We run a travelling science-fiction exhibition and want a life-size wooden humanoid robot that greets visitors. Staff pose it by hand in the morning, and it keeps that pose.

1. One figure, about 2 m tall. Two people carry it through an 800 mm doorway; it weighs 40 kg at most.
2. It moves wherever a person does, from neck to toes. The arms rise to level, forward and sideways. Elbows bend at least 110 degrees and knees 100.
3. It shakes hands, bowing 10 degrees from the trunk as it does, and stands so. The hand closes round a visitor's.
4. Each joint stays where it is set. The worst cases are an arm held out level with 0.5 kg in the palm, and a leg held level while someone steadies the figure.
5. The halls are heated and grow dry in winter. The pose must last a season without anyone resetting the joints.
6. It stands on its own two feet, with no visible base or prop. Its place is in front of a masonry wall. Visitors will touch it: a 100 N push at the shoulders, from any side, must not bring it down.
7. One person can set every joint on the finished figure with common hand tools. There is no power at its place.
8. It should look like a robot soldier: angular limbs, a helmet with a dark eye slit, and joints that show how they work. Bare wood is welcome.
9. Materials and bought parts should cost about 1,500 euros. Labour is our own.

The maker is a scenery and prop workshop with woodworking and metalworking machines, a CNC router, printers, welding and a paint booth. It buys from the usual timber, plastics, fastener, bearing and spring merchants, and can send out casting, turning and sheet-metal work.

## Design

Moving wherever a person does comes to 51 axes: seven in trunk and head, seven in each arm down to the wrist, eight in each hand and seven in each leg. None is driven, so each is a pivot and a brake. Bought friction hinges at 30 euros apiece would take 1,530 euros, the whole budget. Toothed rings can't slip, but 36 teeth step by 10 degrees, and the ankles need finer setting than that. So a steel bolt squeezes bare wooden faces together, and is pivot and brake in one.

**A brake that survives a dry winter**

The elbow's bolt passes through 60 mm of wood and pulls with 1,290 N. That stretches an M8 rod by 1290 × 60 / (36.6 × 205,000) = 0.01 mm. I expect the wood to shrink by about half a millimetre in a heated hall, so a plain bolt would go slack. Three disc springs, pressed by 3 × 0.75 × 0.55 = 1.2 mm, follow the shrinkage. Every joint except the fingers and thumbs gets such a stack.

The wood is birch plywood: stable in its plane, bought by the sheet, and strong enough for about 8 N/mm² under a washer. I calculate with a friction of 0.3.

**Three kinds of joint**

Bends in trunk and neck, and the upright pivots of hips and shoulders, are combs of interleaved leaves. At the waist about 18 kg sits 0.34 m above the bolt; at the end of the 31-degree range that asks 177 × 0.34 × sin 31° = 31 N m. Seven leaves rub on six faces: 6 × 0.3 × 1,240 N × 25.1 mm = 56 N m. A simple fork with two faces would need 3,720 N for the same hold. The beech sleeves that carry the spring force inward bear on about 242 mm², so that would be 15 N/mm² on the plywood; with six faces it is 5.

The leaves could be glued up with spacers, but sheets vary by some tenths. Thirteen layers, each 0.3 off, add up to 3.9 mm, and the two combs would no longer mesh. So nearly every leaf stands in a routed mortise or slot of its own at a 20 mm pitch, faced to 9.5 mm, with 0.5 mm clear on each side. Only raised rings round the bolt touch.

Where trunk, head or forearm turns, or a limb swings from the trunk, one flat face turns against another. At shoulder and hip these are a disc and a plate, and a hollow in the plate keeps the rub near the rim. The shoulder swing has 1,290 N at a mean radius of 54.7 mm: 0.3 × 1290 × 0.0547 = 21 N m. A level arm asks about 13 by my estimate, and 0.5 kg at 0.70 m adds 3.4, so 16 in all. At the hip, 0.3 × 2330 × 0.0536 = 37 N m stands against about 24 for a level leg. A needle bearing under the springs lets the disc turn without unscrewing its bolt.

Elbows, knees, wrists, ankles and the sideways lift of arm and leg are forks. At shoulder and hip the fork is part of a glued box, whose walls would take up much of the bolt's pull in bending. So one jaw is loose and slides 1 mm on two dowels. A single ball at the hip would be simpler, but one nut would free all three axes, and the leg would drop while its turn was being set.

Leaning over the middle of its soles, the figure's 32 kg lie 75 mm ahead of the ankles: 314 × 0.075 / 2 = 12 N m each. The ankle fork has about 3,160 N at its faces after bending losses, and 2 × 0.3 × 3160 × 0.0173 = 33 N m.

**Staying on two feet**

The soles are 285 mm long and I put the centre of mass at about 1.17 m. Leaning over the middle, the figure tips backward at atan(142/1170) = 7 degrees, or at 314 × 142 / 1640 = 27 N at the shoulders. The brief asks for 100. Even ten degrees would need soles of 2 × 1170 × tan 10° = 413 mm, which look like skis, and a base plate is ruled out. The wall has to help.

A bought webbing strap, rated 1,800 N, runs from an M6 T-nut in the chest's back to the wall, just under the projecting upper back. It hangs slack and carries no weight. About 40 mm of slack lets the figure tilt forward by 1.5 degrees before it catches; backward, the wall does. If 100 N pushes forward through as much as 65 mm, that is 6.5 J. With a guessed stiffness of 100 N/mm the jerk is √(2 × 6500 × 100) = 1,140 N, or 4.8 N/mm² under the T-nut's flange. Sideways the figure tilts further before the strap catches, so the jerk can be harder.

**Hands, head and skin**

A finger is a fork 30 mm wide on a rib of the palm, at a pitch of 40. Four would span 150 mm, three span 110, so the hand has three fingers and a thumb. They hold on plain M4 and M5 screws, because springs would make them clumsy. The limbs are boxes of flat facets, mostly 6 and 10 mm thick, which gives the angular look directly. The eye slit is black acrylic, 3 mm thick, in a routed frame.

**One figure, one router**

For a single figure, moulds and castings never pay. Nearly all the made pieces are flat, so the router cuts them from sheet. It asks for 3.5 mm radii in inside corners, relieved mortises and 0.2 mm of tenon fit. Leaves have a 0.6 mm lead-in so that the combs slide together. Dowels and sleeves are sawn from beech rod; a sleeve is drilled along the grain, so its length hardly changes with moisture. Bolts, rods, nuts, springs, T-nuts and bearings are catalogue parts. There are no cables.

Assembly starts at the pelvis. T-nuts go in before the boxes round them are closed. The leg is bolted together on the bench and slid onto its hip; waist, belly and chest follow, then the arms, the head and the strap. Last, every spring stack is drawn down to its fitted height. The turning bolts of trunk and neck take a spanner through windows under the leaves, and the forearm's is reached behind a cover held by magnets.

**Check against the brief**

1. Height 2,000 mm upright: met. Width 712 mm with the arms hanging straight, in a doorway of 800: met. Mass about 32 kg of the 40 allowed: met by estimate, to be weighed.
2. Arms rise to 104 degrees sideways and turn all round forward; elbows bend 123 for 110, knees 112 for 100: met.
3. Waist and chest together bow 51 degrees, so 10 is within range; standing in that bow is to be tested. Fingers curl 109 degrees at the knuckle and 113 at the tip, and the thumb's tip 104, so the hand closes: met. A deep bow topples a figure that is off the wall.
4. Level arm, 21 N m against 16, and level leg, 37 against 24: met by calculation; the friction is to be tested. Drying takes 0.23 mm from the 28 of disc and plate, 11% of the shoulder springs' travel and 16% of the hip's: 19 and 31 N m still hold. Unless the figure is leaned over its standing foot, that leg's hip is loaded close to its limit as well: to be tested. A full sideways lean with a loaded arm out to that side asks about 32 N m. Five rubbing leaves would hold 31 and could slip, so seven rub there: 6 × 0.3 × 1,840 N × 14.1 mm = 47 N m. In a deep bow with both arms level the hold is missed: the trunk sinks to its stops. Waist and chest need more rubbing leaves for that; how many has to be worked out.
5. Sprung joints: to be tested over a winter. The elbow's springs lose 0.5 / 1.24 = 40%, which leaves 2 × 0.3 × 770 N × 16 mm = 7 N m; what a level forearm with 0.5 kg asks has to be worked out. Fingers and thumbs: missed; they will want a turn of the screw when the air dries. Small disc springs must go under their nuts, even if they look clumsy; their force and travel are still open.
6. Own feet, no base: met. The slack strap can be seen from the side; whether it counts as a prop must be asked of the buyer. The push: missed off the wall, where 27 N is enough. Bolt upright it is worse, since the weight lies only some 40 mm ahead of the heels and 2 degrees tips it. Off the wall, someone must keep a hand on it. A removable stand must do that until it is strapped to the wall; how wide its foot must be isn't settled. On the strap: missed sideways, where its 220 mm between eyelets are used up by 8.5 degrees at the latest, with balance lost near 11. That leaves 2.5 degrees, but 100 N through 1640 × sin 8.5° = 242 mm is 24.2 J, and the jerk √(2 × 24,200 × 100) = 2,200 N, more than the strap's 1,800. Two straps, splayed outward to left and right on the wall, must replace the one and catch the figure sooner; the sideways jerk decides their slack and rating. They are to be tested, sideways and backward first. Sideways, the trunk's lean can also slip. With five leaves rubbing it would do so at 31 / 0.34 = 91 N; with its seven it does at 47 / 0.34 = 138 N. A loaded arm out to that side takes 19 N m of the 47 (the 32 above, less 13 for the lean itself), which leaves (47 − 19) / 0.34 = 82 N. The trunk then drops to its stop, and the straps must be tested for that too. To hold 19 + 34 = 53 N m, the rings there must grow from a mean radius of 14.1 mm to over 16. In the handshake's bow a push from behind asks 45 + 10 of the waist's 56 N m before the raised arm counts; its added leaves must carry that as well.
7. Spanners, sockets and hex keys reach every joint, the chest's and the hips' through holes in the boxes round them: met for reach. With the waist eased, a hand at the shoulders holds up to 31 / 0.45 = 69 N; whether one person can do so and tighten it is to be tried.
8. Facets, dark visor and open combs: met.
9. Not costed; that must be done against the 1,500 euros before release. Sheet plywood, catalogue hardware and joints made of the structure itself serve it.

**It can still fall on someone**

The model that follows has no stand, one strap instead of two, too few rubbing leaves at waist and chest, too small rings at the trunk's lean, and no springs on the fingers. All five hold up its release.

design.py (build123d, millimetres) builds the pieces and their assembly, and ends with product, the parts list, where each made piece names the folder of its shop programs. Part 1 of 4:

FILE: design.py
"""Cylon, a life-size plywood humanoid that is posed by hand. Each joint is a bolt that squeezes bare wooden faces together;
in all but the fingers, disc springs keep that squeeze as the wood dries, beds in and wears.

Sizes are those of the upright figure: x to its left, y to its back, z up. Paired links are drawn for the left side.
An outline is a list of corners (u, v); a corner (u, v, r) wraps round that circle, or cuts into it if r is negative.
"""

import math
from collections import defaultdict
from dataclasses import dataclass, field
from functools import cache
from itertools import combinations

from build123d import *


X, Y, Z = Vector(1, 0, 0), Vector(0, 1, 0), Vector(0, 0, 1)


def both(half):
    """A symmetric outline from the corners on and to the right of its axis, listed upward."""
    return half + [(-u, *rest) for u, *rest in reversed(half) if u]


def edge_at(a, b, v):
    """The point at height v on the edge from a to b."""
    return a[0] + (b[0] - a[0]) * (v - a[1]) / (b[1] - a[1]), v


def nose(right, left, v, lead_in=1):
    """The upper end of a block that enters a fork, from right to left."""
    return [(right, v - lead_in), (right - lead_in, v), (left + lead_in, v), (left, v - lead_in)]


def slope_yz(a, b):
    """The face that runs along x from (y, z) point a to b, with its outside to the right of that way."""
    return Plane((0, *a), x_dir=X, z_dir=(0, b[1] - a[1], a[0] - b[0]))


def slope_xz(a, b):
    """The face that runs along y from (x, z) point a to b, with its outside to the right of that way."""
    return Plane((a[0], 0, a[1]), x_dir=Y, z_dir=(b[1] - a[1], 0, a[0] - b[0]))


def through(a, b, c):
    """The face through three points, which run anticlockwise seen from outside."""
    a, b, c = Vector(a), Vector(b), Vector(c)
    return Plane(a, x_dir=b - a, z_dir=(b - a).cross(c - a))


def facing(y):
    """A plate that lies ahead of y, drawn in (x, z)."""
    return Plane.XZ.offset(-y)


def sideways(x):
    """A plate that lies left of x, drawn in (y, z)."""
    return Plane.YZ.offset(x)


def lying(z):
    """A plate that lies above z, drawn in (x, y)."""
    return Plane.XY.offset(z)


# Birch plywood, and what the router leaves. A sheet may be some tenths off, so each leaf of a comb and each layer of a stack
# is faced to size from the next thicker sheet. It lies in the middle of its nominal thickness
VENEER, THIN, PLY, DISC, STOUT, CORE, PAD = 4, 6, 10, 12, 15, 18, 22
PLAY = 0.05  # between the layers of a stack, and between two stacks that mesh: a glue line, or the play that the bolt closes
FIT = 0.2  # of a tenon in its mortise, both ways
STACK_DRIFT = 0.01  # glue lines and moisture move a layer by this part of its distance from the stack's middle; its mortise allows for that
INSIDE_R, MORTISE_R, MORTISE_INSET = 3.5, 2.25, 1.5  # inside corners keep the cutter's radius, and a mortise's are relieved
SHARP_ENOUGH = math.sin(math.radians(18))  # a slighter inside corner needs no radius
EDGE_BEVEL, EDGE_BREAK, LEAD_IN = 3, 2, 0.6
DOWEL_D, DOWEL_HOLE, DOWEL_SHORT, DOWEL_BLIND = 6, 6.1, 2, 5  # the layers of the larger stacks are threaded on dowels
JAW_TRAVEL = 1  # hip and shoulder are gripped by a loose jaw that slides on two dowels, so that no glued wall has to bend
BORE = {4: 4.3, 5: 5.3, 6: 6.4, 8: 8.4, 10: 10.5}  # pivot holes by bolt size: ISO 273, fine
SEAT_PLAY, SEAT_FLOOR = 1, 4  # washer and springs lie in a seat, so that only the nut stands out
TURN_WEB, TURN_SHAFT, SPANNER_WINDOW_H = 10, 30, 8  # the bolts of trunk and neck go in from above, and take a 13 mm spanner from behind
RELIEF_DEPTH = 1  # a loaded disc is hollowed, so that it rubs on its outer part alone

# The combs of hips, trunk, shoulders and neck have no spacers. Each leaf stands in mortises of its own, so that both combs of a joint
# have the router's pitch in any weather, and their leaves run clear of each other. Only three to seven leaves of a joint rub, on lands
# that stand out round the bolt; beech sleeves pass through the others as their pivot, and bring the springs' force to these
RUN = 0.5  # on each face of a leaf, and round a sleeve
LEAF, LEAF_TOP = PLY - RUN, PLY - RUN / 2
LAND, CHEST_LAND, WAIST_LAND = (32, 24), (40, 30), (56, 44)  # outside, inside
SLEEVE_D, SLEEVE_PROUD = 20, 1  # its end holds the washer clear of the last leaf
SLEEVE_HOLE = SLEEVE_D + RUN
FIN_TENON, FIN_TENON_Y, WAIST_TENON_Y, LONE_TENON, KEY_DEPTH = 20, 28, 36, 30, 9  # an upright leaf has two tenons, a narrow outer one has one

# Standard parts, by thread size
SOCKET_HEAD = {4: (7, 4, 3), 5: (8.5, 5, 4), 6: (10, 6, 5)}  # ISO 4762: diameter, height, key
HEXAGON_HEAD = {8: (13, 5.3), 10: (16, 6.4)}  # ISO 4017: flats, height
BUTTON_HEAD = {(4, 35): (7.6, 2.2, 2.5)}  # ISO 7380, by size and length: the finger screws
LOCK_NUT = {4: (7, 3.2, 5), 5: (8, 4.7, 6.2), 6: (10, 5.2, 7), 8: (13, 6.8, 9.2), 10: (16, 8.4, 11.4)}  # ISO 10511: flats, hexagon, height
DOME_NUT = {8: (13, 6.4, 9.6, 16)}  # DIN 1587: flats, hexagon, thread depth, height
WASHER = {4: (4.3, 9, 0.8), 5: (5.3, 10, 1), 8: (8.4, 16, 1.6)}  # ISO 7089: bore, outside, thickness
WIDE_WASHER = {6: (6.4, 18, 1.6), 8: (8.4, 24, 2), 10: (10.5, 30, 2.5)}  # ISO 7093
T_NUT = {6: (7.5, 19, 1.3, 9, 1), 8: (10, 22, 1.5, 11, 1.25), 10: (12, 25, 1.5, 13, 1.5)}  # DIN 1624: barrel, flange, its thickness, height, pitch
THRUST_BEARING = {8: ("0821", 8.1, 21, 1, 2), 10: ("1024", 10.1, 24, 1, 2)}  # AXK needle cage between AS races: size, bore, outside, race, cage
PAST_NUT, SHORT_OF_FLOOR = 0.7, 1  # where a screw's tip ends, at the least
SCREW_LENGTHS = (20, 25, 30, 35, 40, 45, 50, 55, 60, 65, 70, 80, 90, 100, 110, 120)
EAR_SCREW_D, EAR_PILOT, DECK_SCREW_D, DECK_PILOT, WOOD_SCREW_LENGTH = 3, 2.1, 4, 2.8, 25
MAGNET_D, MAGNET_H, MAGNET_HOLE = 6, 6, 6.1
STRAP_LENGTH, STRAP_W, STRAP_T, STRAP_END, STRAP_FOLD_R = 250, 25, 1.5, 15, 4  # the anti-tip strap; an eyelet lies that far from each end
STRAP_SCREW, STRAP_SCREW_LENGTH = 6, 16

# Disc springs to DIN 2093: outside, bore, thickness, free height, and newtons at three quarters of the travel.
# They are drawn pressed that far, which puts under 8 N/mm2 on the wood
SPRING_M6, SPRING_M8_LIGHT, SPRING_M8, SPRING_M8_WIDE = (18, 6.2, 0.8, 1.3, 730), (16, 8.2, 0.6, 1.05, 410), (20, 8.2, 1, 1.55, 1290), (23, 8.2, 1, 1.7, 1240)
SPRING_M10, SPRING_M10_WIDE = (23, 10.2, 1.25, 1.9, 2330), (28, 10.2, 1.5, 2.2, 2720)
SPRING_M8_THIN, SPRING_M10_THIN = (23, 8.2, 0.9, 1.6, 920), (28, 10.2, 1.25, 2.05, 1850)  # these go in nested pairs
SPRING_PRESSED, SPRING_LAND = 0.75, 0.5

# What the combs hold: rubbing faces x clamp force x mean radius, at a friction of 0.3; and what weight asks at the ends of the range
#   waist bend      6 x 1240 N x 25.1 mm   56 N m   31
#   trunk lean      6 x 1840 N x 14.1 mm   47 N m   13, or 32 with a loaded arm out to that side
#   neck nod        2 x  820 N x 14.1 mm    7 N m    1
#   shoulder shift  2 x 1840 N x 14.1 mm   16 N m    4 in a full bow
#   hip turn        2 x  820 N x 14.1 mm    7 N m    0
#   toes            2 x 1150 N x 14.6 mm   10 N m    7 with half the weight on the middle of their sole

# The skeleton
TOE_Y, TOE_Z = -154, 28
ANKLE_Y, ANKLE_Z, ANKLE_RISE = -30, 80, 43
LEG_X, KNEE_Y, KNEE_Z = 122, -32, 630
HIP_TURN_X, HIP_X, HIP_Z, HIP_RISE = 65, 149, 1075, 28
WAIST_Z, COLLAR_Z, CHEST_Z = 1188, 1301, 1401
NECK_Y, NECK_Z, HEAD_Z = 18, 1742, 1846
SHOULDER_TURN_X, ARM_X, ARM_Y, SHOULDER_Z, SHOULDER_DROP = 178, 304, 10, 1642, 20
ELBOW_Y, UPPER_ARM, FOREARM, WRIST = 2, 343, 281, 42
KNUCKLE, PHALANX = (4, -112), 48
THUMB_ROOT = (3, -52)

# Toes, about their bolt
TOE_TIP = -93
TOE_SLAT = [(TOE_TIP, THIN - TOE_Z), (8, THIN - TOE_Z), (19, -8), (19, 8), (12, 21), (-62, 10), (TOE_TIP, -12)]
TOE_SOLE_END, TOE_COUNT = -8, 5
TOE_SLEEVE = 23  # it ends inside the outer slat, whose hole takes the washer and the springs

# Foot and ankle block, about the ankle's cross bolt
TOE_BOLT = (TOE_Y - ANKLE_Y, TOE_Z - ANKLE_Z)
FOOT_HEEL = [(68, -ANKLE_Z), (68, -45)]
FOOT_STEP = [(-36, -ANKLE_Z), (-36, -1)]  # the outer cheeks end ahead of the ankle
ANKLE_DISC_D = 48
FOOT_CHEEK = [(32, -6), (0, 0, ANKLE_DISC_D / 2), (-32, 0)]
FOOT_SOCKET = [(30, -4), (0, 0, -23), (-32, 0)]
FOOT_DEEP_SOCKET = [FOOT_SOCKET[0], (0, -24, -30), FOOT_SOCKET[-1]]  # beside each cheek, which it leaves free to close on the ankle block
FOOT_LONG = [(*TOE_BOLT, 21), (TOE_BOLT[0] + 24, -ANKLE_Z)]
FOOT_SHORT = [(TOE_BOLT[0] + 22, -25), (TOE_BOLT[0] + 22, -ANKLE_Z)]
FOOT_DOWELS = [(-88, -62), (-50, -26)]
ANKLE_FRONT, ANKLE_BACK, ANKLE_TOP = -26, 21, 62
ANKLE_RELIEF_D = 26  # the block rubs on the ring outside it
ANKLE_BLOCK = [(0, 0, ANKLE_BACK - PLAY), *nose(ANKLE_BACK - PLAY, ANKLE_FRONT + PLAY, ANKLE_TOP), (ANKLE_FRONT + PLAY, 16)]

# Shin, from the knee's height
SHIN_FRONT_Y = ANKLE_Y + ANKLE_FRONT - PLY
KNEE_SEAM = (26, -25)
CALF, SHIN_END, SHIN_TIP = (59, -194), (28, -516), (14, -530)
ANKLE_BOLT = (0, ANKLE_Z + ANKLE_RISE - KNEE_Z)
CALF_BACK_POINT, CALF_TOP_POINT = (52, CALF[1]), (-14, -40)
CALF_SIDE_TOP, SHIN_BACK_END, CUFF_TOP, BULKHEAD_Z = -32, -485, -402, -215
ANKLE_PLATE_TOP, PRONG_ROOT, PRONG_HALF, PRONG_TENON = -410, -455, 19, 24
PRONG_TENON_Z = (ANKLE_PLATE_TOP + PRONG_ROOT) / 2
CALF_SIDE, SHIN_SIDE = slope_xz(CALF, KNEE_SEAM), slope_xz(SHIN_END, CALF)
CALF_BACK, SHIN_BACK = slope_yz(CALF_BACK_POINT, CALF_TOP_POINT), slope_yz((7, SHIN_END[1]), CALF_BACK_POINT)
KNEE_COVER = both([(2, -287), (39, -105), KNEE_SEAM])
SHIN_LEAF_FOOT = [(SHIN_FRONT_Y + PLY - KNEE_Y, -135), (30, -135)]
SHIN_LEAF = [(0, 0, 24), *SHIN_LEAF_FOOT, (8, -40)]
SHIN_SPACER = [(SHIN_LEAF_FOOT[0][0], -30), *SHIN_LEAF_FOOT, (6, -30)]
SHIN_DOWELS, SHIN_TENON_Z, KNEE_TENON = [(-8, -52), (2, -118)], -88, 50

# Thigh, from the knee's height
THIGH_HALF_W, THIGH_HALF_D = 68, 70
HIP_BOLT, HIP_CHEEK_R = (HIP_X - LEG_X, HIP_Z + HIP_RISE - KNEE_Z), 30
THIGH_LOW, THIGH_TOP, THIGH_CREASE = 62, 500, 177
GROIN, THIGH_INNER_TOP = (HIP_BOLT[0] - HIP_CHEEK_R, 367), (-THIGH_HALF_W, 345)
THIGH_HEAD = [(THIGH_HALF_W, THIGH_TOP), (*HIP_BOLT, HIP_CHEEK_R), GROIN, THIGH_INNER_TOP]
THIGH_KNEE = [(-THIGH_HALF_W, THIGH_LOW), (-KNEE_SEAM[0], KNEE_SEAM[1]), KNEE_SEAM, (THIGH_HALF_W, THIGH_LOW)]
THIGH_COVER = [(-56, THIGH_LOW), *THIGH_KNEE[1:3], (56, THIGH_LOW), (56, 350), (0, 364), (-56, 346)]
THIGH_BACK = slope_yz((THIGH_HALF_D, THIGH_CREASE), (THIGH_HALF_D, THIGH_TOP))
THIGH_SLOPE, THIGH_CAP = slope_yz((2, THIGH_LOW), (THIGH_HALF_D, THIGH_CREASE)), slope_xz(GROIN, THIGH_INNER_TOP)
THIGH_BULKHEAD_Z, SPANNER_HOLE_D, HIP_HOLE_H = 220, 26, 40
KNEE_LEAF_FRONT = PLY - THIGH_HALF_D - KNEE_Y
KNEE_ROOT, KNEE_GAP = 60, 1  # below their root the leaves stand free of spacers and front, so that the bolt can draw them in
KNEE_LEAF_HEAD = [(18, KNEE_ROOT), (45, 150), (KNEE_LEAF_FRONT, 150)]
KNEE_LEAF_FREE = [(KNEE_LEAF_FRONT, KNEE_ROOT + 4), (KNEE_LEAF_FRONT + KNEE_GAP, KNEE_ROOT), (KNEE_LEAF_FRONT + KNEE_GAP, -10)]
KNEE_LEAF = [(0, 0, -KNEE_LEAF_FRONT), *KNEE_LEAF_HEAD, *KNEE_LEAF_FREE]
KNEE_SPACER = [(KNEE_LEAF_FRONT, KNEE_ROOT), *KNEE_LEAF_HEAD]
KNEE_DOWELS, THIGH_TENON_Z = [(-8, 76), (10, 130)], 100
HIP_WALL = THIGH_HALF_W - PLY - HIP_BOLT[0]
HIP_PACKER, HIP_JAW = ([(0, 0, HIP_CHEEK_R), (-HIP_CHEEK_R, -85), (u, -85), (u, 26)] for u in (HIP_WALL, HIP_WALL - JAW_TRAVEL))
HIP_DOWELS = [(-14, -68), (14, -34)]  # from the spread bolt
THIGH_DOWELS = [(HIP_BOLT[0] + u, HIP_BOLT[1] + v) for u, v in HIP_DOWELS]

# Hip: the tongue about the spread bolt, the comb about the upright bolt
HIP_DISC_D, HIP_PLATE_X, SWING_RELIEF_D = 116, 21, 98
HIP_TONGUE_ROOT, HIP_TONGUE_END = HIP_TURN_X + HIP_PLATE_X + CORE + PLY - HIP_X, 8
HIP_TONGUE = [(HIP_TONGUE_ROOT, -58), (HIP_TONGUE_END, -58), (HIP_TONGUE_END, -10), (24, -5), (24, 11), (11, 25), (HIP_TONGUE_ROOT, 25)]
TONGUE_TENON, TONGUE_TENON_RISE, TENON_DEPTH = 40, 10, 8
HIP_LEAF = [(HIP_PLATE_X, -66), (HIP_PLATE_X, 66), (-2, 66), (-22, 48), (-30, 15), (-30, -15), (-22, -48), (-2, -66)]
HIP_PLATE = both([(48, -62), (66, -44), (66, 44), (52, 60)])
COMB_LEAVES, PELVIS_BOTTOM = 5, -55
LEAF_TENON, LEAF_TENON_Y = 18, 31  # two on each hip and shoulder leaf

# Pelvis and waist; the fins about the waist bolt
PELVIS_PLATE = both([(0, -10, 60), (46, -58), (HIP_TURN_X, 0, 19.5), (46, 58), (0, 10, 60)])
PELVIS_TOP = HIP_Z + PELVIS_BOTTOM + 2 * COMB_LEAVES * PLY - WAIST_Z
PELVIS_FLOOR = PELVIS_TOP - RUN / 2
PELVIS_LEVELS = [PELVIS_TOP - (2 * k + 2.5) * PLY for k in range(COMB_LEAVES - 1)]  # the middles of the plates under the top one
SPINE_FRONT, SPINE_HALVING, SPINE_BACK, SPINE_DOWEL_Y = -48, 28, 69, -36  # those plates are halved into an upright spine, and pinned
WAIST_TOP, WAIST_DISC_D, WAIST_RELIEF_D, WAIST_FIN_BEVEL = 57, 144, 44, 14
LOWER_FIN_HALF, UPPER_FIN_HALF = (70, 63, 46), (71, 67, 56, 32)  # from the middle outward
LOWER_FIN_SHOULDER, LOWER_FIN_CROWN, UPPER_FIN_FOOT = 14, (22, 34), -30

# Collar and belly, about the front bolt
COLLAR_FLOOR, BELLY_ROOF, BELLY_HALF_D = WAIST_Z + WAIST_TOP + DISC + CORE - COLLAR_Z, 34, 75
ROOF_HALF_D = BELLY_HALF_D - LEAF_TOP
COLLAR_BASE = both([(28, -38, 32), (40, 50, 20)])  # its rear corners
COLLAR_LEAF_EDGE, COLLAR_FACE_EDGE = ([(half, COLLAR_FLOOR), (84, 4), (20, 24)] for half in (58, 52))
BELLY_CORNER, BELLY_BROW, BELLY_TIP = (92, 8), (121, BELLY_ROOF + PLY), (0, -18)
BELLY_SIDE = slope_xz(BELLY_CORNER, BELLY_BROW)
COLLAR_TENON, COLLAR_TENON_X, BELLY_TENON, BELLY_TENON_X = 12, 36, 24, 78
FACE_TENON, FACE_TENON_DEPTH = 56, 12
COLLAR_YS, BELLY_LEAF_YS = range(-6 * PLY, 7 * PLY, 2 * PLY), range(-5 * PLY, 6 * PLY, 2 * PLY)

# Grille and chest, about the chest bolt
GRILLE_FLOOR = COLLAR_Z + BELLY_BROW[1] + THIN - CHEST_Z
GRILLE_HALF_W, GRILLE_FRONT, GRILLE_BACK = 46, -82, 66
GRILLE_FIN = [(-74, GRILLE_FLOOR), (64, GRILLE_FLOOR), (64, 2), (25, 40), (-25, 40), (-74, 2)]
CHEST_FRONT_Y, CHEST_BACK_Y = -74, 95
CHEST_INSIDE = (CHEST_FRONT_Y + PLY, CHEST_BACK_Y - PLY)
CHEST_HEM, ARMPIT, CHEST_HALF_W = (120, -30), (177, 159), 145
BACK_HEM = edge_at(CHEST_HEM, ARMPIT, -25)  # the lower back
GRILLE_OPENING = [(37, 61), (47, 22)]
FLANK, FLANK_HEM = slope_xz(CHEST_HEM, ARMPIT), slope_yz((CHEST_INSIDE[0], CHEST_HEM[1]), (CHEST_INSIDE[1], BACK_HEM[1]))
CHEST_TENON_Z, CHEST_TENON, YOKE_TENON_X, YOKE_TENON = 115, 30, 122, 24  # fins and shoulder leaves are tenoned into front and back
CHEST_FIN_TOP = CHEST_TENON_Z + CHEST_TENON / 2
CHEST_FIN = [(-24, -24), (24, -24), (CHEST_INSIDE[1], 40), (CHEST_INSIDE[1], CHEST_FIN_TOP), (CHEST_INSIDE[0], CHEST_FIN_TOP), (CHEST_INSIDE[0], 22)]
SHELF_WINDOW = (200, 90)
STRAP_Z = 84  # the anti-tip strap is screwed to the back under the hump, where the two middle fins stiffen it and shut in its T-nut
RIB_PLATE = [(53, CHEST_HEM[1]), CHEST_HEM, (155, 87), (36, 87)]
RIB_PAD = [(66, -27), (118, -27), (150, 80), (70, 62)]
RIDGE_TOP, RIDGE_FOOT, BREAST_TOP = (0, -126, 296), (0, -142, 146), (CHEST_HALF_W, -94, 317)
BREAST, BREAST_CAP = through(RIDGE_TOP, RIDGE_FOOT, BREAST_TOP), slope_xz(BREAST_TOP[::2], RIDGE_TOP[::2])
BREAST_UNDER = slope_yz(RIDGE_FOOT[1:], (CHEST_FRONT_Y, 88))
CHEST_COMB_Z, RAIL_X, BAR_X, RAIL_EDGE, RAIL_NOSE = 211, 85, 112, 141, (14, 8)
DECK_Z, CHEST_COMB_TOP = CHEST_COMB_Z + 6 * PLY, CHEST_COMB_Z + 8 * PLY + LEAF_TOP
CHEST_KNUCKLE = [(CHEST_HALF_W, CHEST_INSIDE[0]), (SHOULDER_TURN_X, ARM_Y, 30), (CHEST_HALF_W, CHEST_INSIDE[1])]
DECK_SCREW, BATTEN_HALF_W = (72, NECK_Y), 12  # a screw head lies beside the neck
YOKE_Z, HUMP_Y = CHEST_COMB_TOP + DISC, 147
HUMP_CREASE, HUMP_FOOT = (HUMP_Y, 210), (CHEST_BACK_Y, 120)  # how far down the upper back stands out
BLUNT = 3  # taken off the feather edge of the hump's underside
HUMP_BACK, HUMP_UNDER = slope_yz(HUMP_CREASE, (HUMP_Y, YOKE_Z)), slope_yz(HUMP_FOOT, HUMP_CREASE)

# Neck, about its cross bolt
NECK_BASE_D, NECK_DISC_D, NECK_TOP = 128, 104, 42
NECK_FLOOR = CHEST_Z + DECK_Z + LEAF_TOP + PLY - NECK_Z
THROAT_FIN_HALF, NECK_FIN_HALF = (62, 53, 30), (51, 45, 30)
THROAT_FIN_CROWN, THROAT_CHEEK_CROWN, NECK_FIN_FOOT = (13, 23), (14, 34), (16, -26)
THROAT_GUSSET = both([(19, NECK_FLOOR), (0, NECK_FLOOR + 24, 6)])

# Head, about its tilt bolt
NAPE_FLOOR = NECK_Z + NECK_TOP + DISC + CORE - HEAD_Z
NAPE_LEAF_EDGE, NAPE_TENON_X = [(45, NAPE_FLOOR), (45, NAPE_FLOOR + 8), (0, 0, 22)], 27
NAPE_LEAF_YS, NAPE_PLAYS = (-2 * PLY, 2 * PLY), (PLAY, 2 * RUN)  # only the front leaf is squeezed; the rear one runs clear, on a sleeve
HEAD_HALF_W = 75
HEAD_INSIDE = HEAD_HALF_W - PLY
HEAD_RIB = both([(0, 0, 24), (HEAD_INSIDE, 14), (HEAD_INSIDE, 85)])
HEAD_SPACER, HEAD_DOWELS, HEAD_TENON = both([(45, 40), (45, 85)]), [(-30, 62), (30, 62)], 20
OCCIPUT_FOOT, KEY_NOTCH = -23, (14, 48.5)  # a spanner passes under the occiput, and the tilt screw and its key through a notch in it
SKULL = [(51, -28), (90, 9), (90, 122), (41, 154), (-66, 154), (-111, 119)]
OCCIPUT, HEAD_BACK, CROWN_BACK, CROWN, FOREHEAD = (slope_yz(a, b) for a, b in zip(SKULL, SKULL[1:]))
FACE_EDGE, JAW_EDGE, CHEEK_STEP, CHIN_Z = SKULL[-1][0], -97, 7, -98
JAW = [(FACE_EDGE, CHEEK_STEP), (JAW_EDGE, CHEEK_STEP), (JAW_EDGE, CHIN_Z), (-56, CHIN_Z), (-39, -81), (-39, SKULL[0][1])]
RIDGE_Y, BROW_LEDGE = -128, 2
FACE = through((0, RIDGE_Y, 0), (HEAD_INSIDE, FACE_EDGE, 0), (0, RIDGE_Y, 1))
VISOR_FOOT, VISOR_H, VISOR_RISE, VISOR_T, VISOR_SUNK, VISOR_FRAME = 42, 25, 10, 3, 1, 2.5
VISOR_SILL = slope_xz((HEAD_INSIDE, VISOR_FOOT + VISOR_RISE), (0, VISOR_FOOT))
CHEEK_SEAM = slope_xz((HEAD_INSIDE, CHEEK_STEP - 1), (0, 0))
CHIN_BAND, CHIN_DROP = 22, 5
CHIN_BEVEL, CHIN_PLATE_END = slope_yz((RIDGE_Y + 2, -86), (RIDGE_Y + 9, CHIN_Z)), -88
EAR_Z, EAR_D, EAR_BOSS_D = 59, 72, 38

# Shoulder: the comb about the upright bolt, the tongue about the lift bolt
SHOULDER_DISC_D, SHOULDER_PLATE_X, SHOULDER_HALF_D, FACING_W = 120, 40, 68, 30
SHOULDER_LEAF = [(x, way * y) for way in (1, -1) for x, y in [(SHOULDER_PLATE_X, SHOULDER_HALF_D), (4, SHOULDER_HALF_D), (-24, 48), (-34, 12)][::way]]
SHOULDER_TOP, SHOULDER_SIDE = 2 * (COMB_LEAVES - 1) * PLY + RUN / 2, SHOULDER_PLATE_X + CORE
SHOULDER_PLATE = both([(58, -56), (58, -6), (SHOULDER_HALF_D, 0), (SHOULDER_HALF_D, SHOULDER_TOP)])
SHOULDER_DOWELS = [(SHOULDER_SIDE - CORE / 2, y) for y in (-52, 52)]  # through the top leaf into the plate's edge
SHOULDER_TONGUE_ROOT, SHOULDER_TONGUE_END = SHOULDER_TURN_X + SHOULDER_PLATE_X + CORE + PLY - ARM_X, 24
SHOULDER_TONGUE = [(SHOULDER_TONGUE_ROOT, -56), (SHOULDER_TONGUE_END, -56), (SHOULDER_TONGUE_END, 22), (8, 35), (SHOULDER_TONGUE_ROOT, 35)]

# Upper arm, about the lift bolt; its leaves about the elbow
ARM_HALF = 52
ARM_INSIDE = ARM_HALF - PLY
ARM_CORNER, ARM_CROWN, ARM_INNER_TOP, ARM_CREASE, ARM_HEEL = (ARM_HALF, 22), (36, 38), -77, -251, -333
ARM_FRONT, ARM_SLOPE_END = slope_yz((-ARM_HALF, 0), (-ARM_HALF, ARM_CREASE)), (2, -313)
ARM_SLOPE, ARM_HEM = slope_yz((-ARM_HALF, ARM_CREASE), ARM_SLOPE_END), slope_yz(ARM_SLOPE_END, (ARM_HALF, ARM_HEEL))
ARM_SLOT_W, ARM_SLOT_FOOT, ELBOW_NOTCH = 36, -42, (33, 22)
ARM_PACKER, ARM_JAW = (both([(half, ARM_INNER_TOP), (half, 32), ARM_CROWN]) for half in (ARM_INSIDE, ARM_INSIDE - JAW_TRAVEL))
ARM_DOWELS = [(-28, -58), (28, -58)]
BICEPS_HALF, BICEPS_TOP, BICEPS_FOOT, BICEPS_RUNS = 49, -78, -238, (18, 7, 14)  # the bevels' widths: top, sides, foot
ARM_BULKHEAD_Z = -130
ELBOW_BACK, ELBOW_FRONT = ARM_INSIDE - ELBOW_Y, -ARM_INSIDE - ELBOW_Y
ELBOW_HEAD = [(ELBOW_BACK, 170), (ELBOW_FRONT, 170), (ELBOW_FRONT, 104), (-2, 56)]
ELBOW_CHEEK = [(0, 0, 26), (ELBOW_BACK, 22), *ELBOW_HEAD, (-4, 30)]
ELBOW_SPACER = [(28, -28), (ELBOW_BACK, -28), *ELBOW_HEAD, (0, 30), (28, 18)]
ELBOW_DOWELS, ARM_TENON_Z, ARM_TENON = [(18, 62), (0, 145)], 140, 30

# Cuff and forearm, about the elbow
CUFF_HALF_W, CUFF_HEAD, CUFF_FOOT, CUFF_BEVEL, CUFF_COVER_LENGTH = 4.5 * PLY, -29, -90, (8, 17), 70
FOREARM_TOP = CUFF_FOOT - DISC
FOREARM_BULGE, WRIST_R, FOREARM_GAP = (44, FOREARM_TOP), 21, CORE + 2 * THIN
CUFF_FRONT_EDGE, CUFF_BACK_EDGE = ((-14, CUFF_HEAD), (-FOREARM_BULGE[0], FOREARM_TOP)), (FOREARM_BULGE, (30, CUFF_HEAD))
CUFF_FRONT, CUFF_BACK = slope_yz(*CUFF_FRONT_EDGE), slope_yz(*CUFF_BACK_EDGE)
CUFF_LAYER = [CUFF_FRONT_EDGE[0], edge_at(*CUFF_FRONT_EDGE, CUFF_FOOT), edge_at(*CUFF_BACK_EDGE, CUFF_FOOT), CUFF_BACK_EDGE[1]]
CUFF_TONGUE = [*CUFF_LAYER, (22, CUFF_HEAD), (0, 0, 24)]
CUFF_DOWELS, CUFF_TENON, CUFF_TENON_X = [(-16, -68), (20, -68)], 36, 3 * PLY
FOREARM_WRIST = (WRIST_R + 1, -FOREARM)
FOREARM_SIDE = both([(9, -FOREARM - WRIST_R + 1), (19, -FOREARM - 10), FOREARM_WRIST, FOREARM_BULGE])
FOREARM_TAPER, FOREARM_BEVEL, WRIST_RECESS_D, WRIST_SEAT = (-120, PLY), (12, 6), 20, 7
FOREARM_FACE = slope_yz(FOREARM_WRIST, FOREARM_BULGE)
FOREARM_COVER = [(-25, -4), (27, -46), (35, -160), (31, -179), (-31, -179), (-35, -160)]  # from the wrist; cut back on the outer side
FOREARM_BLOCK_FOOT, FOREARM_DOWELS = -202, [(-24, -124), (24, -124)]
HATCH_MAGNETS = [(0, -94), (0, -140)]  # the rear cover is pegged and held by magnets; with it off, a spanner reaches the turn bolt under the block
FOREARM_BLOCK = both([edge_at(FOREARM_WRIST, FOREARM_BULGE, FOREARM_BLOCK_FOOT), FOREARM_BULGE])
WRIST_HALF = FOREARM_GAP / 2 - PLAY
WRIST_BLOCK = [(0, -WRIST, WRIST_R), (WRIST_HALF, -24), *nose(WRIST_HALF, -WRIST_HALF, 18), (-WRIST_HALF, -24)]

# Hand, about the wrist's bend bolt; three fingers and a thumb
PALM_X, HAND_BACK, PALM_TOP, PALM_FOOT = -16, 17, -26, -90
RIB_KNUCKLE = [(PALM_X, PALM_FOOT), (*KNUCKLE, 12), (KNUCKLE[0] + 12, KNUCKLE[1] - 14)]
PALM_RIB = [*RIB_KNUCKLE, (HAND_BACK, PALM_TOP), (PALM_X, PALM_TOP)]
PALM_CHEEK = [*RIB_KNUCKLE, (0, 0, WRIST_R), (PALM_X, PALM_TOP)]
PALM_SPACER = [(PALM_X, PALM_FOOT), (3, PALM_FOOT), (3, -62), (-7, -59), (-7, -45), (3, -42), (3, PALM_TOP), (PALM_X, PALM_TOP)]
PALM_DOWELS, FINGER_YS = [(-6.5, -34.5), (-6.5, -78)], (-4 * PLY, 0, 4 * PLY)
FINGER_HALF, FORK_FLOOR, FINGER_RECESS_D, FINGER_SEAT = 9, -35, 10, 8
FINGER_SPACER = [(-FINGER_HALF, FORK_FLOOR), (FINGER_HALF, FORK_FLOOR), (FINGER_HALF, -16), (0, -16), (-FINGER_HALF, -22)]
FINGER_LEAF = [(0, 0, 10), (0, -PHALANX, FINGER_HALF), (12, -PHALANX + 6)]
FINGERTIP = [(0, 0, FINGER_HALF), (-8, -30), (-16, -53), (-10, -57), (8, -34), (FINGER_HALF, 11)]
THUMB_TIP = [(0, 0, FINGER_HALF), (-8, -24), (-13, -42), (-7, -46), (8, -28), (FINGER_HALF, 11)]
THUMB_DISC_D, THUMB_TAIL = 34, 12


# Features that the pieces share

def outline(corners):
    """The sketch of an outline, with the cutter's radius in its inside corners."""
    circles = [(Vector(u, v), r[0] if r else 0) for u, v, *r in corners]
    if sum(a.cross(b).Z for (a, _), (b, _) in zip(circles, circles[1:] + circles[:1])) < 0:
        circles.reverse()
    runs = []
    for (a, ra), (b, rb) in zip(circles, circles[1:] + circles[:1]):
        outward = (b - a).normalized().rotate(Axis.Z, -math.degrees(math.acos((ra - rb) / (b - a).length)))
        runs.append((a + outward * ra, b + outward * rb))
    inside = []
    with BuildSketch() as sketch:
        with BuildLine():
            for (_, r), (a, b), (c, d) in zip(circles, runs[-1:] + runs, runs):
                if r:
                    TangentArc(b, c, tangent=b - a)
                elif (b - a).normalized().cross((d - c).normalized()).Z < -SHARP_ENOUGH:
                    inside.append(c)
                Line(c, d)
        make_face()
        if inside:
            fillet([v for v in sketch.vertices() if any((Vector(v) - c).length < 0.001 for c in inside)], INSIDE_R)
    return sketch.sketch


def plate(corners, thickness=PLY):
    extrude(outline(corners), amount=thickness, dir=Z)


def faced(corners, thickness=PLY, play=PLAY):
    """A plate that is faced to size on both sides."""
    extrude(Pos(0, 0, play / 2) * outline(corners), amount=thickness - play, dir=Z)


def leaf(corners):
    faced(corners, play=RUN)


def box_outline(u0, u1, v0, v1):
    return [(u0, v0), (u1, v0), (u1, v1), (u0, v1)]


def disc(diameter, thickness=PLY):
    Cylinder(diameter / 2, thickness, align=(Align.CENTER, Align.CENTER, Align.MIN))


def bore(diameter, *places):
    with Locations(*places or [(0, 0)]):
        Hole(diameter / 2)


def led_in_hole(diameter, places, sunk=0):
    box = solid().bounding_box()
    with Locations(*[Pos(*p, z) * Rot(turn, 0, 0) for p in places for z, turn in ((box.max.Z - sunk, 0), (box.min.Z + sunk, 180))]):
        CounterSinkHole(diameter / 2, diameter / 2 + LEAD_IN, counter_sink_angle=90)


def pivot(size, *places):
    led_in_hole(BORE[size], places or [(0, 0)])


def dowel_holes(*places):
    led_in_hole(DOWEL_HOLE, places)


def blind_dowel_holes(places, face=0):
    """In the lower face, or in the upper one if its height is given."""
    with Locations(*[(*p, face) for p in places]):
        Cylinder(DOWEL_HOLE / 2, 2 * DOWEL_BLIND, mode=Mode.SUBTRACT)


def ease_rim(upper=True):
    """The lead-in on both sides of a leaf that meshes with others, or of a tenon."""
    flats = faces().filter_by(Plane.XY).sort_by(Axis.Z)
    chamfer(flats[0].outer_wire().edges() + (flats[-1].outer_wire().edges() if upper else []), LEAD_IN)


def finish_leaf(hole, land=None, places=((0, 0),)):
    """The hole for bolt or sleeve, the lead-in, and on a leaf that has one, the land that reaches across to the next leaf."""
    led_in_hole(hole, places)
    ease_rim()
    if land:
        with BuildSketch(lying(LEAF_TOP)) as ring:
            with Locations(*places):
                Circle(land[0] / 2)
                Circle(land[1] / 2, mode=Mode.SUBTRACT)
        extrude(ring.sketch, amount=RUN)


def seat_d(size, wide=True):
    return (WIDE_WASHER if wide else WASHER)[size][1] + SEAT_PLAY


def recess(diameter, floor, *places):
    """A flat-bottomed hole in the upper face, down to the height floor."""
    with Locations(*[(*p, floor) for p in places or [(0, 0)]]):
        Cylinder(diameter / 2, 2 * PAD, align=(Align.CENTER, Align.CENTER, Align.MIN), mode=Mode.SUBTRACT)


def edge_hole(diameter, at, angle, thickness, depth=None):
    """A hole in the middle of the thickness, at that angle to u: from edge to edge, or that deep from a point of the edge."""
    with Locations(Pos(*at, thickness / 2) * Rot(0, 0, angle) * Rot(0, 90, 0)):
        Hole(diameter / 2, depth)


def tenon(at, angle, width, depth, thickness=PLY, reliefs=(-1, 1), play=PLAY):
    """A tenon that stands out of a faced plate's edge at that angle to u, with a relief for the cutter on each side."""
    with Locations(Pos(*at, thickness / 2) * Rot(0, 0, angle)):
        Box(depth, width, thickness - play, align=(Align.MIN, Align.CENTER, Align.CENTER))
        for way in reliefs:
            bore(2 * INSIDE_R, (0, way * (width / 2 + INSIDE_R)))


def necked_tenon(u, root, width, depth):
    """On a leaf's edge that lies that far above or below its bolt. The cutter's reliefs are in its flanks, where the mortise hides them."""
    way = math.copysign(1, root)
    tenon((u, root), 90 * way, width, depth, reliefs=[], play=RUN)
    bore(2 * INSIDE_R, *[(u + side * width / 2, root + way * INSIDE_R) for side in (-1, 1)])


def slot(at, length, angle, width):
    """Round-ended, and that long overall."""
    with BuildSketch(lying(-PAD)) as sketch:
        with Locations(at):
            SlotOverall(length, width, rotation=angle)
    extrude(sketch.sketch, amount=3 * PAD, mode=Mode.SUBTRACT)


def mortises(places, length, angle=0, thickness=PLY - PLAY, floor=-PAD, roof=PAD, off_middle=0):
    """Square-ended, for tenons of that length and thickness; through, or between the heights floor and roof.

    A stack's tenons that lie off its middle get the room across it in which they may drift.
    """
    size = length + FIT, thickness + FIT + 2 * STACK_DRIFT * off_middle
    with BuildSketch(lying(floor)) as sketch:
        with Locations(*[Pos(*p) * Rot(0, 0, angle) for p in places]):
            Rectangle(*size)
            with GridLocations(size[0] - 2 * MORTISE_INSET, size[1] - 2 * MORTISE_INSET, 2, 2):
                Circle(MORTISE_R)
    extrude(sketch.sketch, amount=roof - floor, mode=Mode.SUBTRACT)


def turn_seat():
    """In the upper face of a base that turns on its bolt, for the thrust bearing."""
    bore(BORE[8])
    recess(seat_d(8), TURN_WEB)


def arch_mortises(tenon_x, leaf_ys, play):
    mortises([(way * tenon_x, y) for way in (-1, 1) for y in leaf_ys], COLLAR_TENON, 0, PLY - play, floor=CORE - TENON_DEPTH - 1)


def arched_leaf(edge, tenon_x, play):
    """A leaf on two tenons, with the spanner's window between them. edge is its right side, from the floor up."""
    floor, inner = edge[0][1], tenon_x - COLLAR_TENON / 2
    faced(both([(inner, floor + SPANNER_WINDOW_H), (inner, floor), *edge]), play=play)
    for way in (-1, 1):
        tenon((way * tenon_x, floor), -90, COLLAR_TENON, TENON_DEPTH, reliefs=[way], play=play)


def drilled_layer(corners, thickness, hole, dowels=()):
    """A layer of a fork, with the bolt's hole or the seat of its springs."""
    with BuildPart() as part:
        faced(corners, thickness)
        led_in_hole(hole, [(0, 0)])
        if dowels:
            dowel_holes(*dowels)
        ease_rim()
    return part.part


def relief(diameter):
    """In the lower face."""
    Cylinder(diameter / 2, RELIEF_DEPTH, align=(Align.CENTER, Align.CENTER, Align.MIN), mode=Mode.SUBTRACT)


def t_nut_seat(size, thickness, at=(0, 0)):
    """The hole for a DIN 1624 T-nut, with its flange flush in the upper face."""
    barrel, flange, flange_t, _, _ = T_NUT[size]
    bore(barrel, at)
    recess(flange + 1, thickness - flange_t, at)


def blank(thickness=PLY):
    """An oversize board under the outer face, to be trimmed by its neighbours."""
    Box(1500, 1500, thickness, align=(Align.CENTER, Align.CENTER, Align.MAX))


def trim(own, *bounds):
    """Cuts away what lies outside each bound. own is the plane on which the piece lies in its link."""
    for bound in bounds:
        split(bisect_by=Plane(own.location.inverse() * bound.location), keep=Keep.BOTTOM)


def bevel(a, b, thickness, width, drop):
    """Slopes the upper edge from a to b, which has the wood on its left."""
    a, b = Vector(*a, thickness - drop), Vector(*b, thickness - drop)
    trim(Plane.XY, through(a, b, a + Z.cross(b - a).normalized() * width + Z * drop))


def break_edges(corners, thickness, size=EDGE_BREAK, lower=False):
    """Chamfers the upper or the lower edges along these corners, which run anticlockwise."""
    for a, b in zip(corners, corners[1:]):
        if lower:
            trim(Plane.XY, through((*b, size), (*a, size), Vector(*a) + Z.cross(Vector(*b) - Vector(*a)).normalized() * size))
        else:
            bevel(a, b, thickness, size, size)


def closed(corners):
    return corners + corners[:1]


def at_most(**limit):
    (axis, value), = limit.items()
    way = {"x": X, "y": Y, "z": Z}[axis]
    return Plane(way * value, z_dir=way)


def at_least(**limit):
    return -at_most(**limit)


def opposite(face):
    """The same face on the other side of x = 0."""
    return Plane((-face.origin.X, face.origin.Y, face.origin.Z), z_dir=(-face.z_dir.X, face.z_dir.Y, face.z_dir.Z))


def between(half_width):
    return at_most(x=half_width), at_least(x=-half_width)


def mitre(own, other):
    """The plane that halves the corner between two faces, with own's plate inside it."""
    normal = other.z_dir - own.z_dir
    reach = other.origin.dot(other.z_dir) - own.origin.dot(own.z_dir)
    return Plane(normal * (reach / normal.dot(normal)), z_dir=normal)


def comb(count):
    """The middles of that many leaves, a leaf's thickness apart."""
    return [(2 * k - count + 1) * PLY for k in range(count)]


def right_hand(left):
    return mirror(left, about=Plane.YZ)


# Dowels and sleeves

def dowel_through(layers):
    with BuildPart() as part:
        disc(DOWEL_D, layers * PLY - DOWEL_SHORT)
    return part.part


def make_dowel_18():
    return dowel_through(2)


def make_dowel_28():
    return dowel_through(3)


def make_dowel_38():
    return dowel_through(4)


def make_dowel_48():
    return dowel_through(5)


def make_dowel_58():
    return dowel_through(6)


def make_dowel_68():
    return dowel_through(7)


def make_dowel_88():
    return dowel_through(9)


def sleeve(length, size=8):
    """Beech rod, drilled along its grain, so that its length doesn't change with the weather."""
    with BuildPart() as part:
        disc(SLEEVE_D, length)
        bore(BORE[size])
    return part.part


def make_short_sleeve():
    """Through three leaves and into the fourth, whose hole takes the washer."""
    return sleeve(3.5 * PLY + SLEEVE_PROUD)


def make_waist_sleeve():
    """Through two leaves and into the third, whose recess takes the washer."""
    return sleeve(2.5 * PLY + SLEEVE_PROUD)


def make_long_sleeve():
    return sleeve(7 * PLY + SLEEVE_PROUD)


def make_nape_sleeve():
    return sleeve(2 * PLY + SLEEVE_PROUD, 6)


def make_toe_sleeve():
    return sleeve(TOE_SLEEVE, 6)


# Toes, foot and ankle

def make_toe_slat():
    with BuildPart() as part:
        leaf(TOE_SLAT)
        finish_leaf(SLEEVE_HOLE)
    return part.part


def make_toe_middle_slat():
    """The one that the bolt squeezes. It is hollowed on both sides."""
    with BuildPart() as part:
        faced(TOE_SLAT)
        ease_rim()
        bore(BORE[6])
        relief(LAND[1])
        recess(LAND[1], PLY - RELIEF_DEPTH)
    return part.part


def make_toe_sole():
    half = (TOE_COUNT - 0.5) * PLY
    with BuildPart() as part:
        plate(box_outline(-half, half, TOE_TIP, TOE_SOLE_END), THIN)
    return part.part

def foot_layer(top, front):
    """Cheeks carry the ankle bolt, sockets clear the ankle block; long layers reach between the toes."""
    with BuildPart() as part:
        faced(FOOT_HEEL + top + front)
        dowel_holes(*FOOT_DOWELS)
        if top is FOOT_CHEEK:
            pivot(10)
        if front is FOOT_LONG:
            pivot(6, TOE_BOLT)
        ease_rim()
    return part.part


def make_foot_outer_cheek():
    with BuildPart() as part:
        faced(FOOT_STEP + FOOT_LONG)
        led_in_hole(SLEEVE_HOLE, [TOE_BOLT])
        blind_dowel_holes(FOOT_DOWELS)
        ease_rim()
    return part.part


def make_foot_inner_cheek():
    return foot_layer(FOOT_CHEEK, FOOT_SHORT)


def make_foot_leaf():
    return foot_layer(FOOT_DEEP_SOCKET, FOOT_LONG)


def make_foot_middle():
    return foot_layer(FOOT_SOCKET, FOOT_SHORT)


def make_ankle_disc():
    with BuildPart() as part:
        disc(ANKLE_DISC_D)
        bore(seat_d(10))
    return part.part


def make_ankle_core():
    with BuildPart() as part:
        faced(ANKLE_BLOCK, CORE)
        pivot(10)
        edge_hole(BORE[8], (0, ANKLE_RISE), 0, CORE)
    return part.part


def make_ankle_face():
    """It is hollowed on both sides, so that it fits either side of the core."""
    with BuildPart() as part:
        faced(ANKLE_BLOCK, THIN)
        ease_rim()
        relief(ANKLE_RELIEF_D)
        recess(ANKLE_RELIEF_D, THIN - RELIEF_DEPTH)
        led_in_hole(BORE[10], [(0, 0)], RELIEF_DEPTH - PLAY / 2)
    return part.part


# Shin

def make_shin_front():
    with BuildPart() as part:
        plate(both([SHIN_TIP, SHIN_END, CALF, KNEE_SEAM]))
        pivot(8, ANKLE_BOLT)
        mortises([(0, SHIN_TENON_Z)], KNEE_TENON, 90)
        mortises([(0, PRONG_TENON_Z)], PRONG_TENON, 90)
    return part.part


def make_knee_cover():
    with BuildPart() as part:
        plate(KNEE_COVER)
        for a, b in zip(KNEE_COVER, KNEE_COVER[1:]):
            if a[1] != b[1]:
                bevel(a, b, PLY, EDGE_BEVEL, EDGE_BEVEL)
    return part.part


def make_shin_cuff():
    top = edge_at(SHIN_END, CALF, CUFF_TOP)
    with BuildPart() as part:
        plate(both([SHIN_TIP, SHIN_END, top]), THIN)
        bevel(top, (-top[0], CUFF_TOP), THIN, THIN, THIN - 1)
        break_edges(both([SHIN_END, top])[:2], THIN)
        break_edges(both([SHIN_END, top])[2:], THIN)
        pivot(8, ANKLE_BOLT)
    return part.part


def make_calf_side_left():
    with BuildPart() as part:
        blank(THIN)
        trim(CALF_SIDE, at_least(y=SHIN_FRONT_Y + PLY), CALF_BACK.offset(-THIN), at_most(z=CALF_SIDE_TOP), mitre(CALF_SIDE, SHIN_SIDE), SHIN_BACK.offset(-THIN))
    return part.part


def make_shin_side_left():
    with BuildPart() as part:
        blank(THIN)
        trim(SHIN_SIDE, at_least(y=SHIN_FRONT_Y + PLY), SHIN_BACK.offset(-THIN), at_least(z=SHIN_END[1]), mitre(SHIN_SIDE, CALF_SIDE), CALF_BACK.offset(-THIN))
    return part.part


def make_calf_back():
    with BuildPart() as part:
        blank(THIN)
        trim(CALF_BACK, CALF_SIDE, opposite(CALF_SIDE), at_most(z=CALF_TOP_POINT[1]), mitre(CALF_BACK, SHIN_BACK))
    return part.part


def make_shin_back():
    with BuildPart() as part:
        blank(THIN)
        trim(SHIN_BACK, SHIN_SIDE, opposite(SHIN_SIDE), at_least(z=SHIN_BACK_END), mitre(SHIN_BACK, CALF_BACK))
    return part.part


def make_calf_bulkhead():
    inner = SHIN_SIDE.offset(-THIN)
    with BuildPart() as part:
        blank()
        trim(lying(BULKHEAD_Z), at_least(y=SHIN_FRONT_Y + PLY), SHIN_BACK.offset(-THIN), inner, opposite(inner))
    return part.part


def make_ankle_plate():
    """The rear prong of the ankle fork. It stands free of the shin's sides, so that the bolt can draw it in."""
    inner = SHIN_SIDE.offset(-THIN)
    root, top = (edge_at(SHIN_END, CALF, z) for z in (PRONG_ROOT, ANKLE_PLATE_TOP))
    with BuildPart() as part:
        plate(both([SHIN_TIP, (PRONG_HALF, SHIN_END[1]), (PRONG_HALF, PRONG_ROOT), root, top]))
        trim(facing(0), inner, opposite(inner))
        pivot(8, ANKLE_BOLT)
        mortises([(0, PRONG_TENON_Z)], PRONG_TENON, 90)
    return part.part


def make_ankle_spacer():
    """Its shoulders set the gap of the ankle fork, and its tenons bring the two bolt holes in line."""
    with BuildPart() as part:
        faced(box_outline(ANKLE_FRONT, ANKLE_BACK, PRONG_ROOT, ANKLE_PLATE_TOP))
        tenon((ANKLE_FRONT, PRONG_TENON_Z), 180, PRONG_TENON, KEY_DEPTH)
        tenon((ANKLE_BACK, PRONG_TENON_Z), 0, PRONG_TENON, KEY_DEPTH)
        ease_rim()
    return part.part


def make_shin_leaf():
    return drilled_layer(SHIN_LEAF, PLY, BORE[10], SHIN_DOWELS)


def make_shin_spacer():
    with BuildPart() as part:
        faced(SHIN_SPACER)
        tenon((SHIN_SPACER[0][0], SHIN_TENON_Z), 180, KNEE_TENON, PLY)
        dowel_holes(*SHIN_DOWELS)
        ease_rim()
    return part.part


# Thigh

def make_thigh_front():
    with BuildPart() as part:
        plate(THIGH_KNEE + THIGH_HEAD)
        break_edges([THIGH_KNEE[-1], THIGH_HEAD[0]], PLY, EDGE_BEVEL)
        break_edges([THIGH_INNER_TOP, THIGH_KNEE[0]], PLY, EDGE_BEVEL)
        pivot(10, HIP_BOLT)
        blind_dowel_holes(THIGH_DOWELS)
        mortises([(x, THIGH_TENON_Z) for x in comb(2)], KNEE_TENON, 90, off_middle=PLY)
    return part.part


def make_thigh_back_left():
    with BuildPart() as part:
        plate([THIGH_KNEE[0], THIGH_KNEE[-1], *THIGH_HEAD])
        trim(facing(THIGH_HALF_D), mitre(THIGH_BACK, THIGH_SLOPE))
        bore(seat_d(10), HIP_BOLT)
        blind_dowel_holes(THIGH_DOWELS, PLY)
    return part.part


def make_thigh_slope():
    with BuildPart() as part:
        blank()
        trim(THIGH_SLOPE, *between(THIGH_HALF_W), at_least(z=THIGH_LOW), mitre(THIGH_SLOPE, THIGH_BACK))
    return part.part


def thigh_wall(x, top):
    blank()
    trim(sideways(x), at_least(y=PLY - THIGH_HALF_D), THIGH_BACK.offset(-PLY), THIGH_SLOPE.offset(-PLY), at_least(z=THIGH_LOW), top)


def make_thigh_outer_wall():
    with BuildPart() as part:
        thigh_wall(THIGH_HALF_W, at_most(z=THIGH_TOP))
        slot((0, HIP_Z - KNEE_Z), HIP_HOLE_H, 90, SPANNER_HOLE_D)
    return part.part


def make_thigh_inner_wall_left():
    with BuildPart() as part:
        thigh_wall(PLY - THIGH_HALF_W, THIGH_CAP.offset(-PLY))
    return part.part


def make_thigh_cap():
    with BuildPart() as part:
        blank()
        trim(THIGH_CAP, at_least(y=PLY - THIGH_HALF_D), THIGH_BACK.offset(-PLY), at_least(x=-THIGH_HALF_W), at_most(x=GROIN[0]))
    return part.part


def make_thigh_bulkhead():
    with BuildPart() as part:
        plate(box_outline(PLY - THIGH_HALF_W, THIGH_HALF_W - PLY, PLY - THIGH_HALF_D, THIGH_HALF_D - PLY))
    return part.part


def make_thigh_cover_left():
    with BuildPart() as part:
        plate(THIGH_COVER)
        chamfer(part.edges().group_by(Axis.Z)[-1].filter_by(Axis.X, reverse=True), EDGE_BEVEL)
    return part.part


def make_knee_leaf():
    return drilled_layer(KNEE_LEAF, PLY, BORE[10], KNEE_DOWELS)


def make_knee_cheek():
    return drilled_layer(KNEE_LEAF, PLY, seat_d(10), KNEE_DOWELS)


def make_knee_spacer():
    with BuildPart() as part:
        faced(KNEE_SPACER)
        tenon((KNEE_LEAF_FRONT, THIGH_TENON_Z), 180, KNEE_TENON, PLY)
        dowel_holes(*KNEE_DOWELS)
        ease_rim()
    return part.part


def make_hip_packer():
    return drilled_layer(HIP_PACKER, CORE, BORE[10], HIP_DOWELS)


def make_hip_back_packer():
    return drilled_layer(HIP_PACKER, CORE, seat_d(10), HIP_DOWELS)


def make_hip_jaw():
    return drilled_layer(HIP_JAW, CORE - JAW_TRAVEL, BORE[10], HIP_DOWELS)


# Hip and shoulder: a tongue on a disc, which turns against the side plate of a comb

def tongue_core(corners, size, drop):
    with BuildPart() as part:
        faced(corners, CORE)
        pivot(size)
        edge_hole(BORE[size], (0, -drop), 0, CORE)
    return part.part


def tongue_cheek(corners, size, drop):
    with BuildPart() as part:
        faced(corners, STOUT)
        tenon((corners[0][0], TONGUE_TENON_RISE - drop), 180, TONGUE_TENON, TENON_DEPTH, STOUT)
        pivot(size)
        ease_rim()
    return part.part


def swing_disc(diameter, size):
    with BuildPart() as part:
        disc(diameter)
        chamfer(part.edges().group_by(Axis.Z)[-1], EDGE_BEVEL)
        pivot(size)
        mortises([(way * (CORE + STOUT) / 2, TONGUE_TENON_RISE) for way in (-1, 1)], TONGUE_TENON, 90, STOUT - PLAY, off_middle=(CORE + STOUT) / 2)
    return part.part


def comb_leaf(corners, hole):
    with BuildPart() as part:
        leaf(corners)
        for way in (-1, 1):
            tenon((corners[0][0], way * LEAF_TENON_Y), 0, LEAF_TENON, TENON_DEPTH, play=RUN)
        finish_leaf(hole)
    return part.part


def side_plate(corners, size, lowest_leaf, leaves):
    """Drawn from its inner face, about the swing bolt."""
    plate(corners, CORE)
    t_nut_seat(size, CORE)
    relief(SWING_RELIEF_D)
    places = [(way * LEAF_TENON_Y, lowest_leaf + (2 * k + 0.5) * PLY) for way in (-1, 1) for k in range(leaves)]
    mortises(places, LEAF_TENON, 0, LEAF, floor=CORE - TENON_DEPTH - 1)


def make_hip_tongue_core():
    return tongue_core(HIP_TONGUE, 10, HIP_RISE)


def make_hip_tongue_cheek():
    return tongue_cheek(HIP_TONGUE, 10, HIP_RISE)


def make_hip_disc():
    return swing_disc(HIP_DISC_D, 10)


def make_hip_leaf():
    return comb_leaf(HIP_LEAF, SLEEVE_HOLE)


def make_hip_rubbing_leaf():
    return comb_leaf(HIP_LEAF, BORE[8])


def make_hip_plate():
    with BuildPart() as part:
        side_plate(HIP_PLATE, 10, PELVIS_BOTTOM, COMB_LEAVES)
        break_edges(closed(HIP_PLATE), CORE, lower=True)
    return part.part


def make_shoulder_tongue_core():
    return tongue_core(SHOULDER_TONGUE, 8, SHOULDER_DROP)


def make_shoulder_tongue_cheek():
    return tongue_cheek(SHOULDER_TONGUE, 8, SHOULDER_DROP)


def make_shoulder_disc():
    return swing_disc(SHOULDER_DISC_D, 8)


def make_shoulder_leaf():
    return comb_leaf(SHOULDER_LEAF, SLEEVE_HOLE)


def make_shoulder_rubbing_leaf():
    return comb_leaf(SHOULDER_LEAF, BORE[8])


def make_shoulder_top_leaf():
    """It lies on the side plate's upper edge."""
    with BuildPart() as part:
        leaf([(SHOULDER_SIDE if x == SHOULDER_PLATE_X else x, y) for x, y in SHOULDER_LEAF])
        dowel_holes(*SHOULDER_DOWELS)
        finish_leaf(SLEEVE_HOLE)
    return part.part


def make_shoulder_plate():
    with BuildPart() as part:
        side_plate(SHOULDER_PLATE, 8, 0, COMB_LEAVES - 1)
        for _, y in SHOULDER_DOWELS:
            edge_hole(DOWEL_HOLE, (y, SHOULDER_TOP), 90, CORE, 2 * PLY + DOWEL_SHORT)
    return part.part


def facing_strip(v0, v1):
    corners = box_outline(-FACING_W / 2, FACING_W / 2, v0, v1)
    with BuildPart() as part:
        plate(corners, VENEER)
        break_edges(closed(corners), VENEER)
    return part.part


def make_shoulder_facing():
    return facing_strip(0, SHOULDER_TOP)


def make_shoulder_cap():
    return facing_strip(-SHOULDER_HALF_D, SHOULDER_HALF_D)


# Pelvis. Where spine and plates are halved, each slot runs on past the halving line by the cutter's radius

def halved_plate(hole, land=None):
    with BuildPart() as part:
        leaf(PELVIS_PLATE)
        with BuildSketch(lying(-PAD)) as notch:
            with Locations((0, SPINE_HALVING - INSIDE_R)):
                RectangleRounded(PAD - PLAY + FIT, SPINE_BACK, INSIDE_R, align=(Align.CENTER, Align.MIN))
        extrude(notch.sketch, amount=2 * PAD, mode=Mode.SUBTRACT)
        dowel_holes((0, SPINE_DOWEL_Y))
        finish_leaf(hole, land, [(-HIP_TURN_X, 0), (HIP_TURN_X, 0)])
    return part.part


def make_pelvis_plate():
    return halved_plate(SLEEVE_HOLE)


def make_pelvis_jaw():
    return halved_plate(BORE[8], LAND)


def make_pelvis_top():
    """Drawn from its underside, which has the lands."""
    with BuildPart() as part:
        leaf(PELVIS_PLATE)
        finish_leaf(BORE[8], LAND, [(-HIP_TURN_X, 0), (HIP_TURN_X, 0)])
        fin_mortises(comb(6), FIN_TENON_Y)
        mortises([(0, 0)], PAD, 90, PAD - PLAY)
    return part.part


def make_pelvis_spine():
    """Its slots set the pitch of the plates. The lowest one lies in a rebate, and the top one on its tenon's shoulders."""
    *slots, lowest = PELVIS_LEVELS
    top, half, end = PELVIS_FLOOR - LEAF, (LEAF + FIT) / 2, SPINE_HALVING + INSIDE_R
    teeth = [corner for z in slots for corner in ((SPINE_FRONT, z + half), (end, z + half), (end, z - half), (SPINE_FRONT, z - half))]
    rebate = [(SPINE_FRONT, lowest + LEAF / 2), (end, lowest + LEAF / 2), (end, lowest - LEAF / 2), (SPINE_BACK, lowest - LEAF / 2)]
    with BuildPart() as part:
        faced([(SPINE_BACK, top), (SPINE_FRONT, top), *teeth, *rebate], PAD)
        tenon((0, top), 90, PAD, KEY_DEPTH, PAD)
        ease_rim()
        edge_hole(DOWEL_HOLE, (SPINE_DOWEL_Y, top), 90, PAD)
    return part.part


# The upright combs of waist, grille and neck. A fin's root lies that far above or below its bolt, and its tenons that far to front and back

def fin_tenons(spread):
    """Their places and their width; without a spread there is one."""
    return ((-spread, spread), FIN_TENON) if spread else ((0,), LONE_TENON)
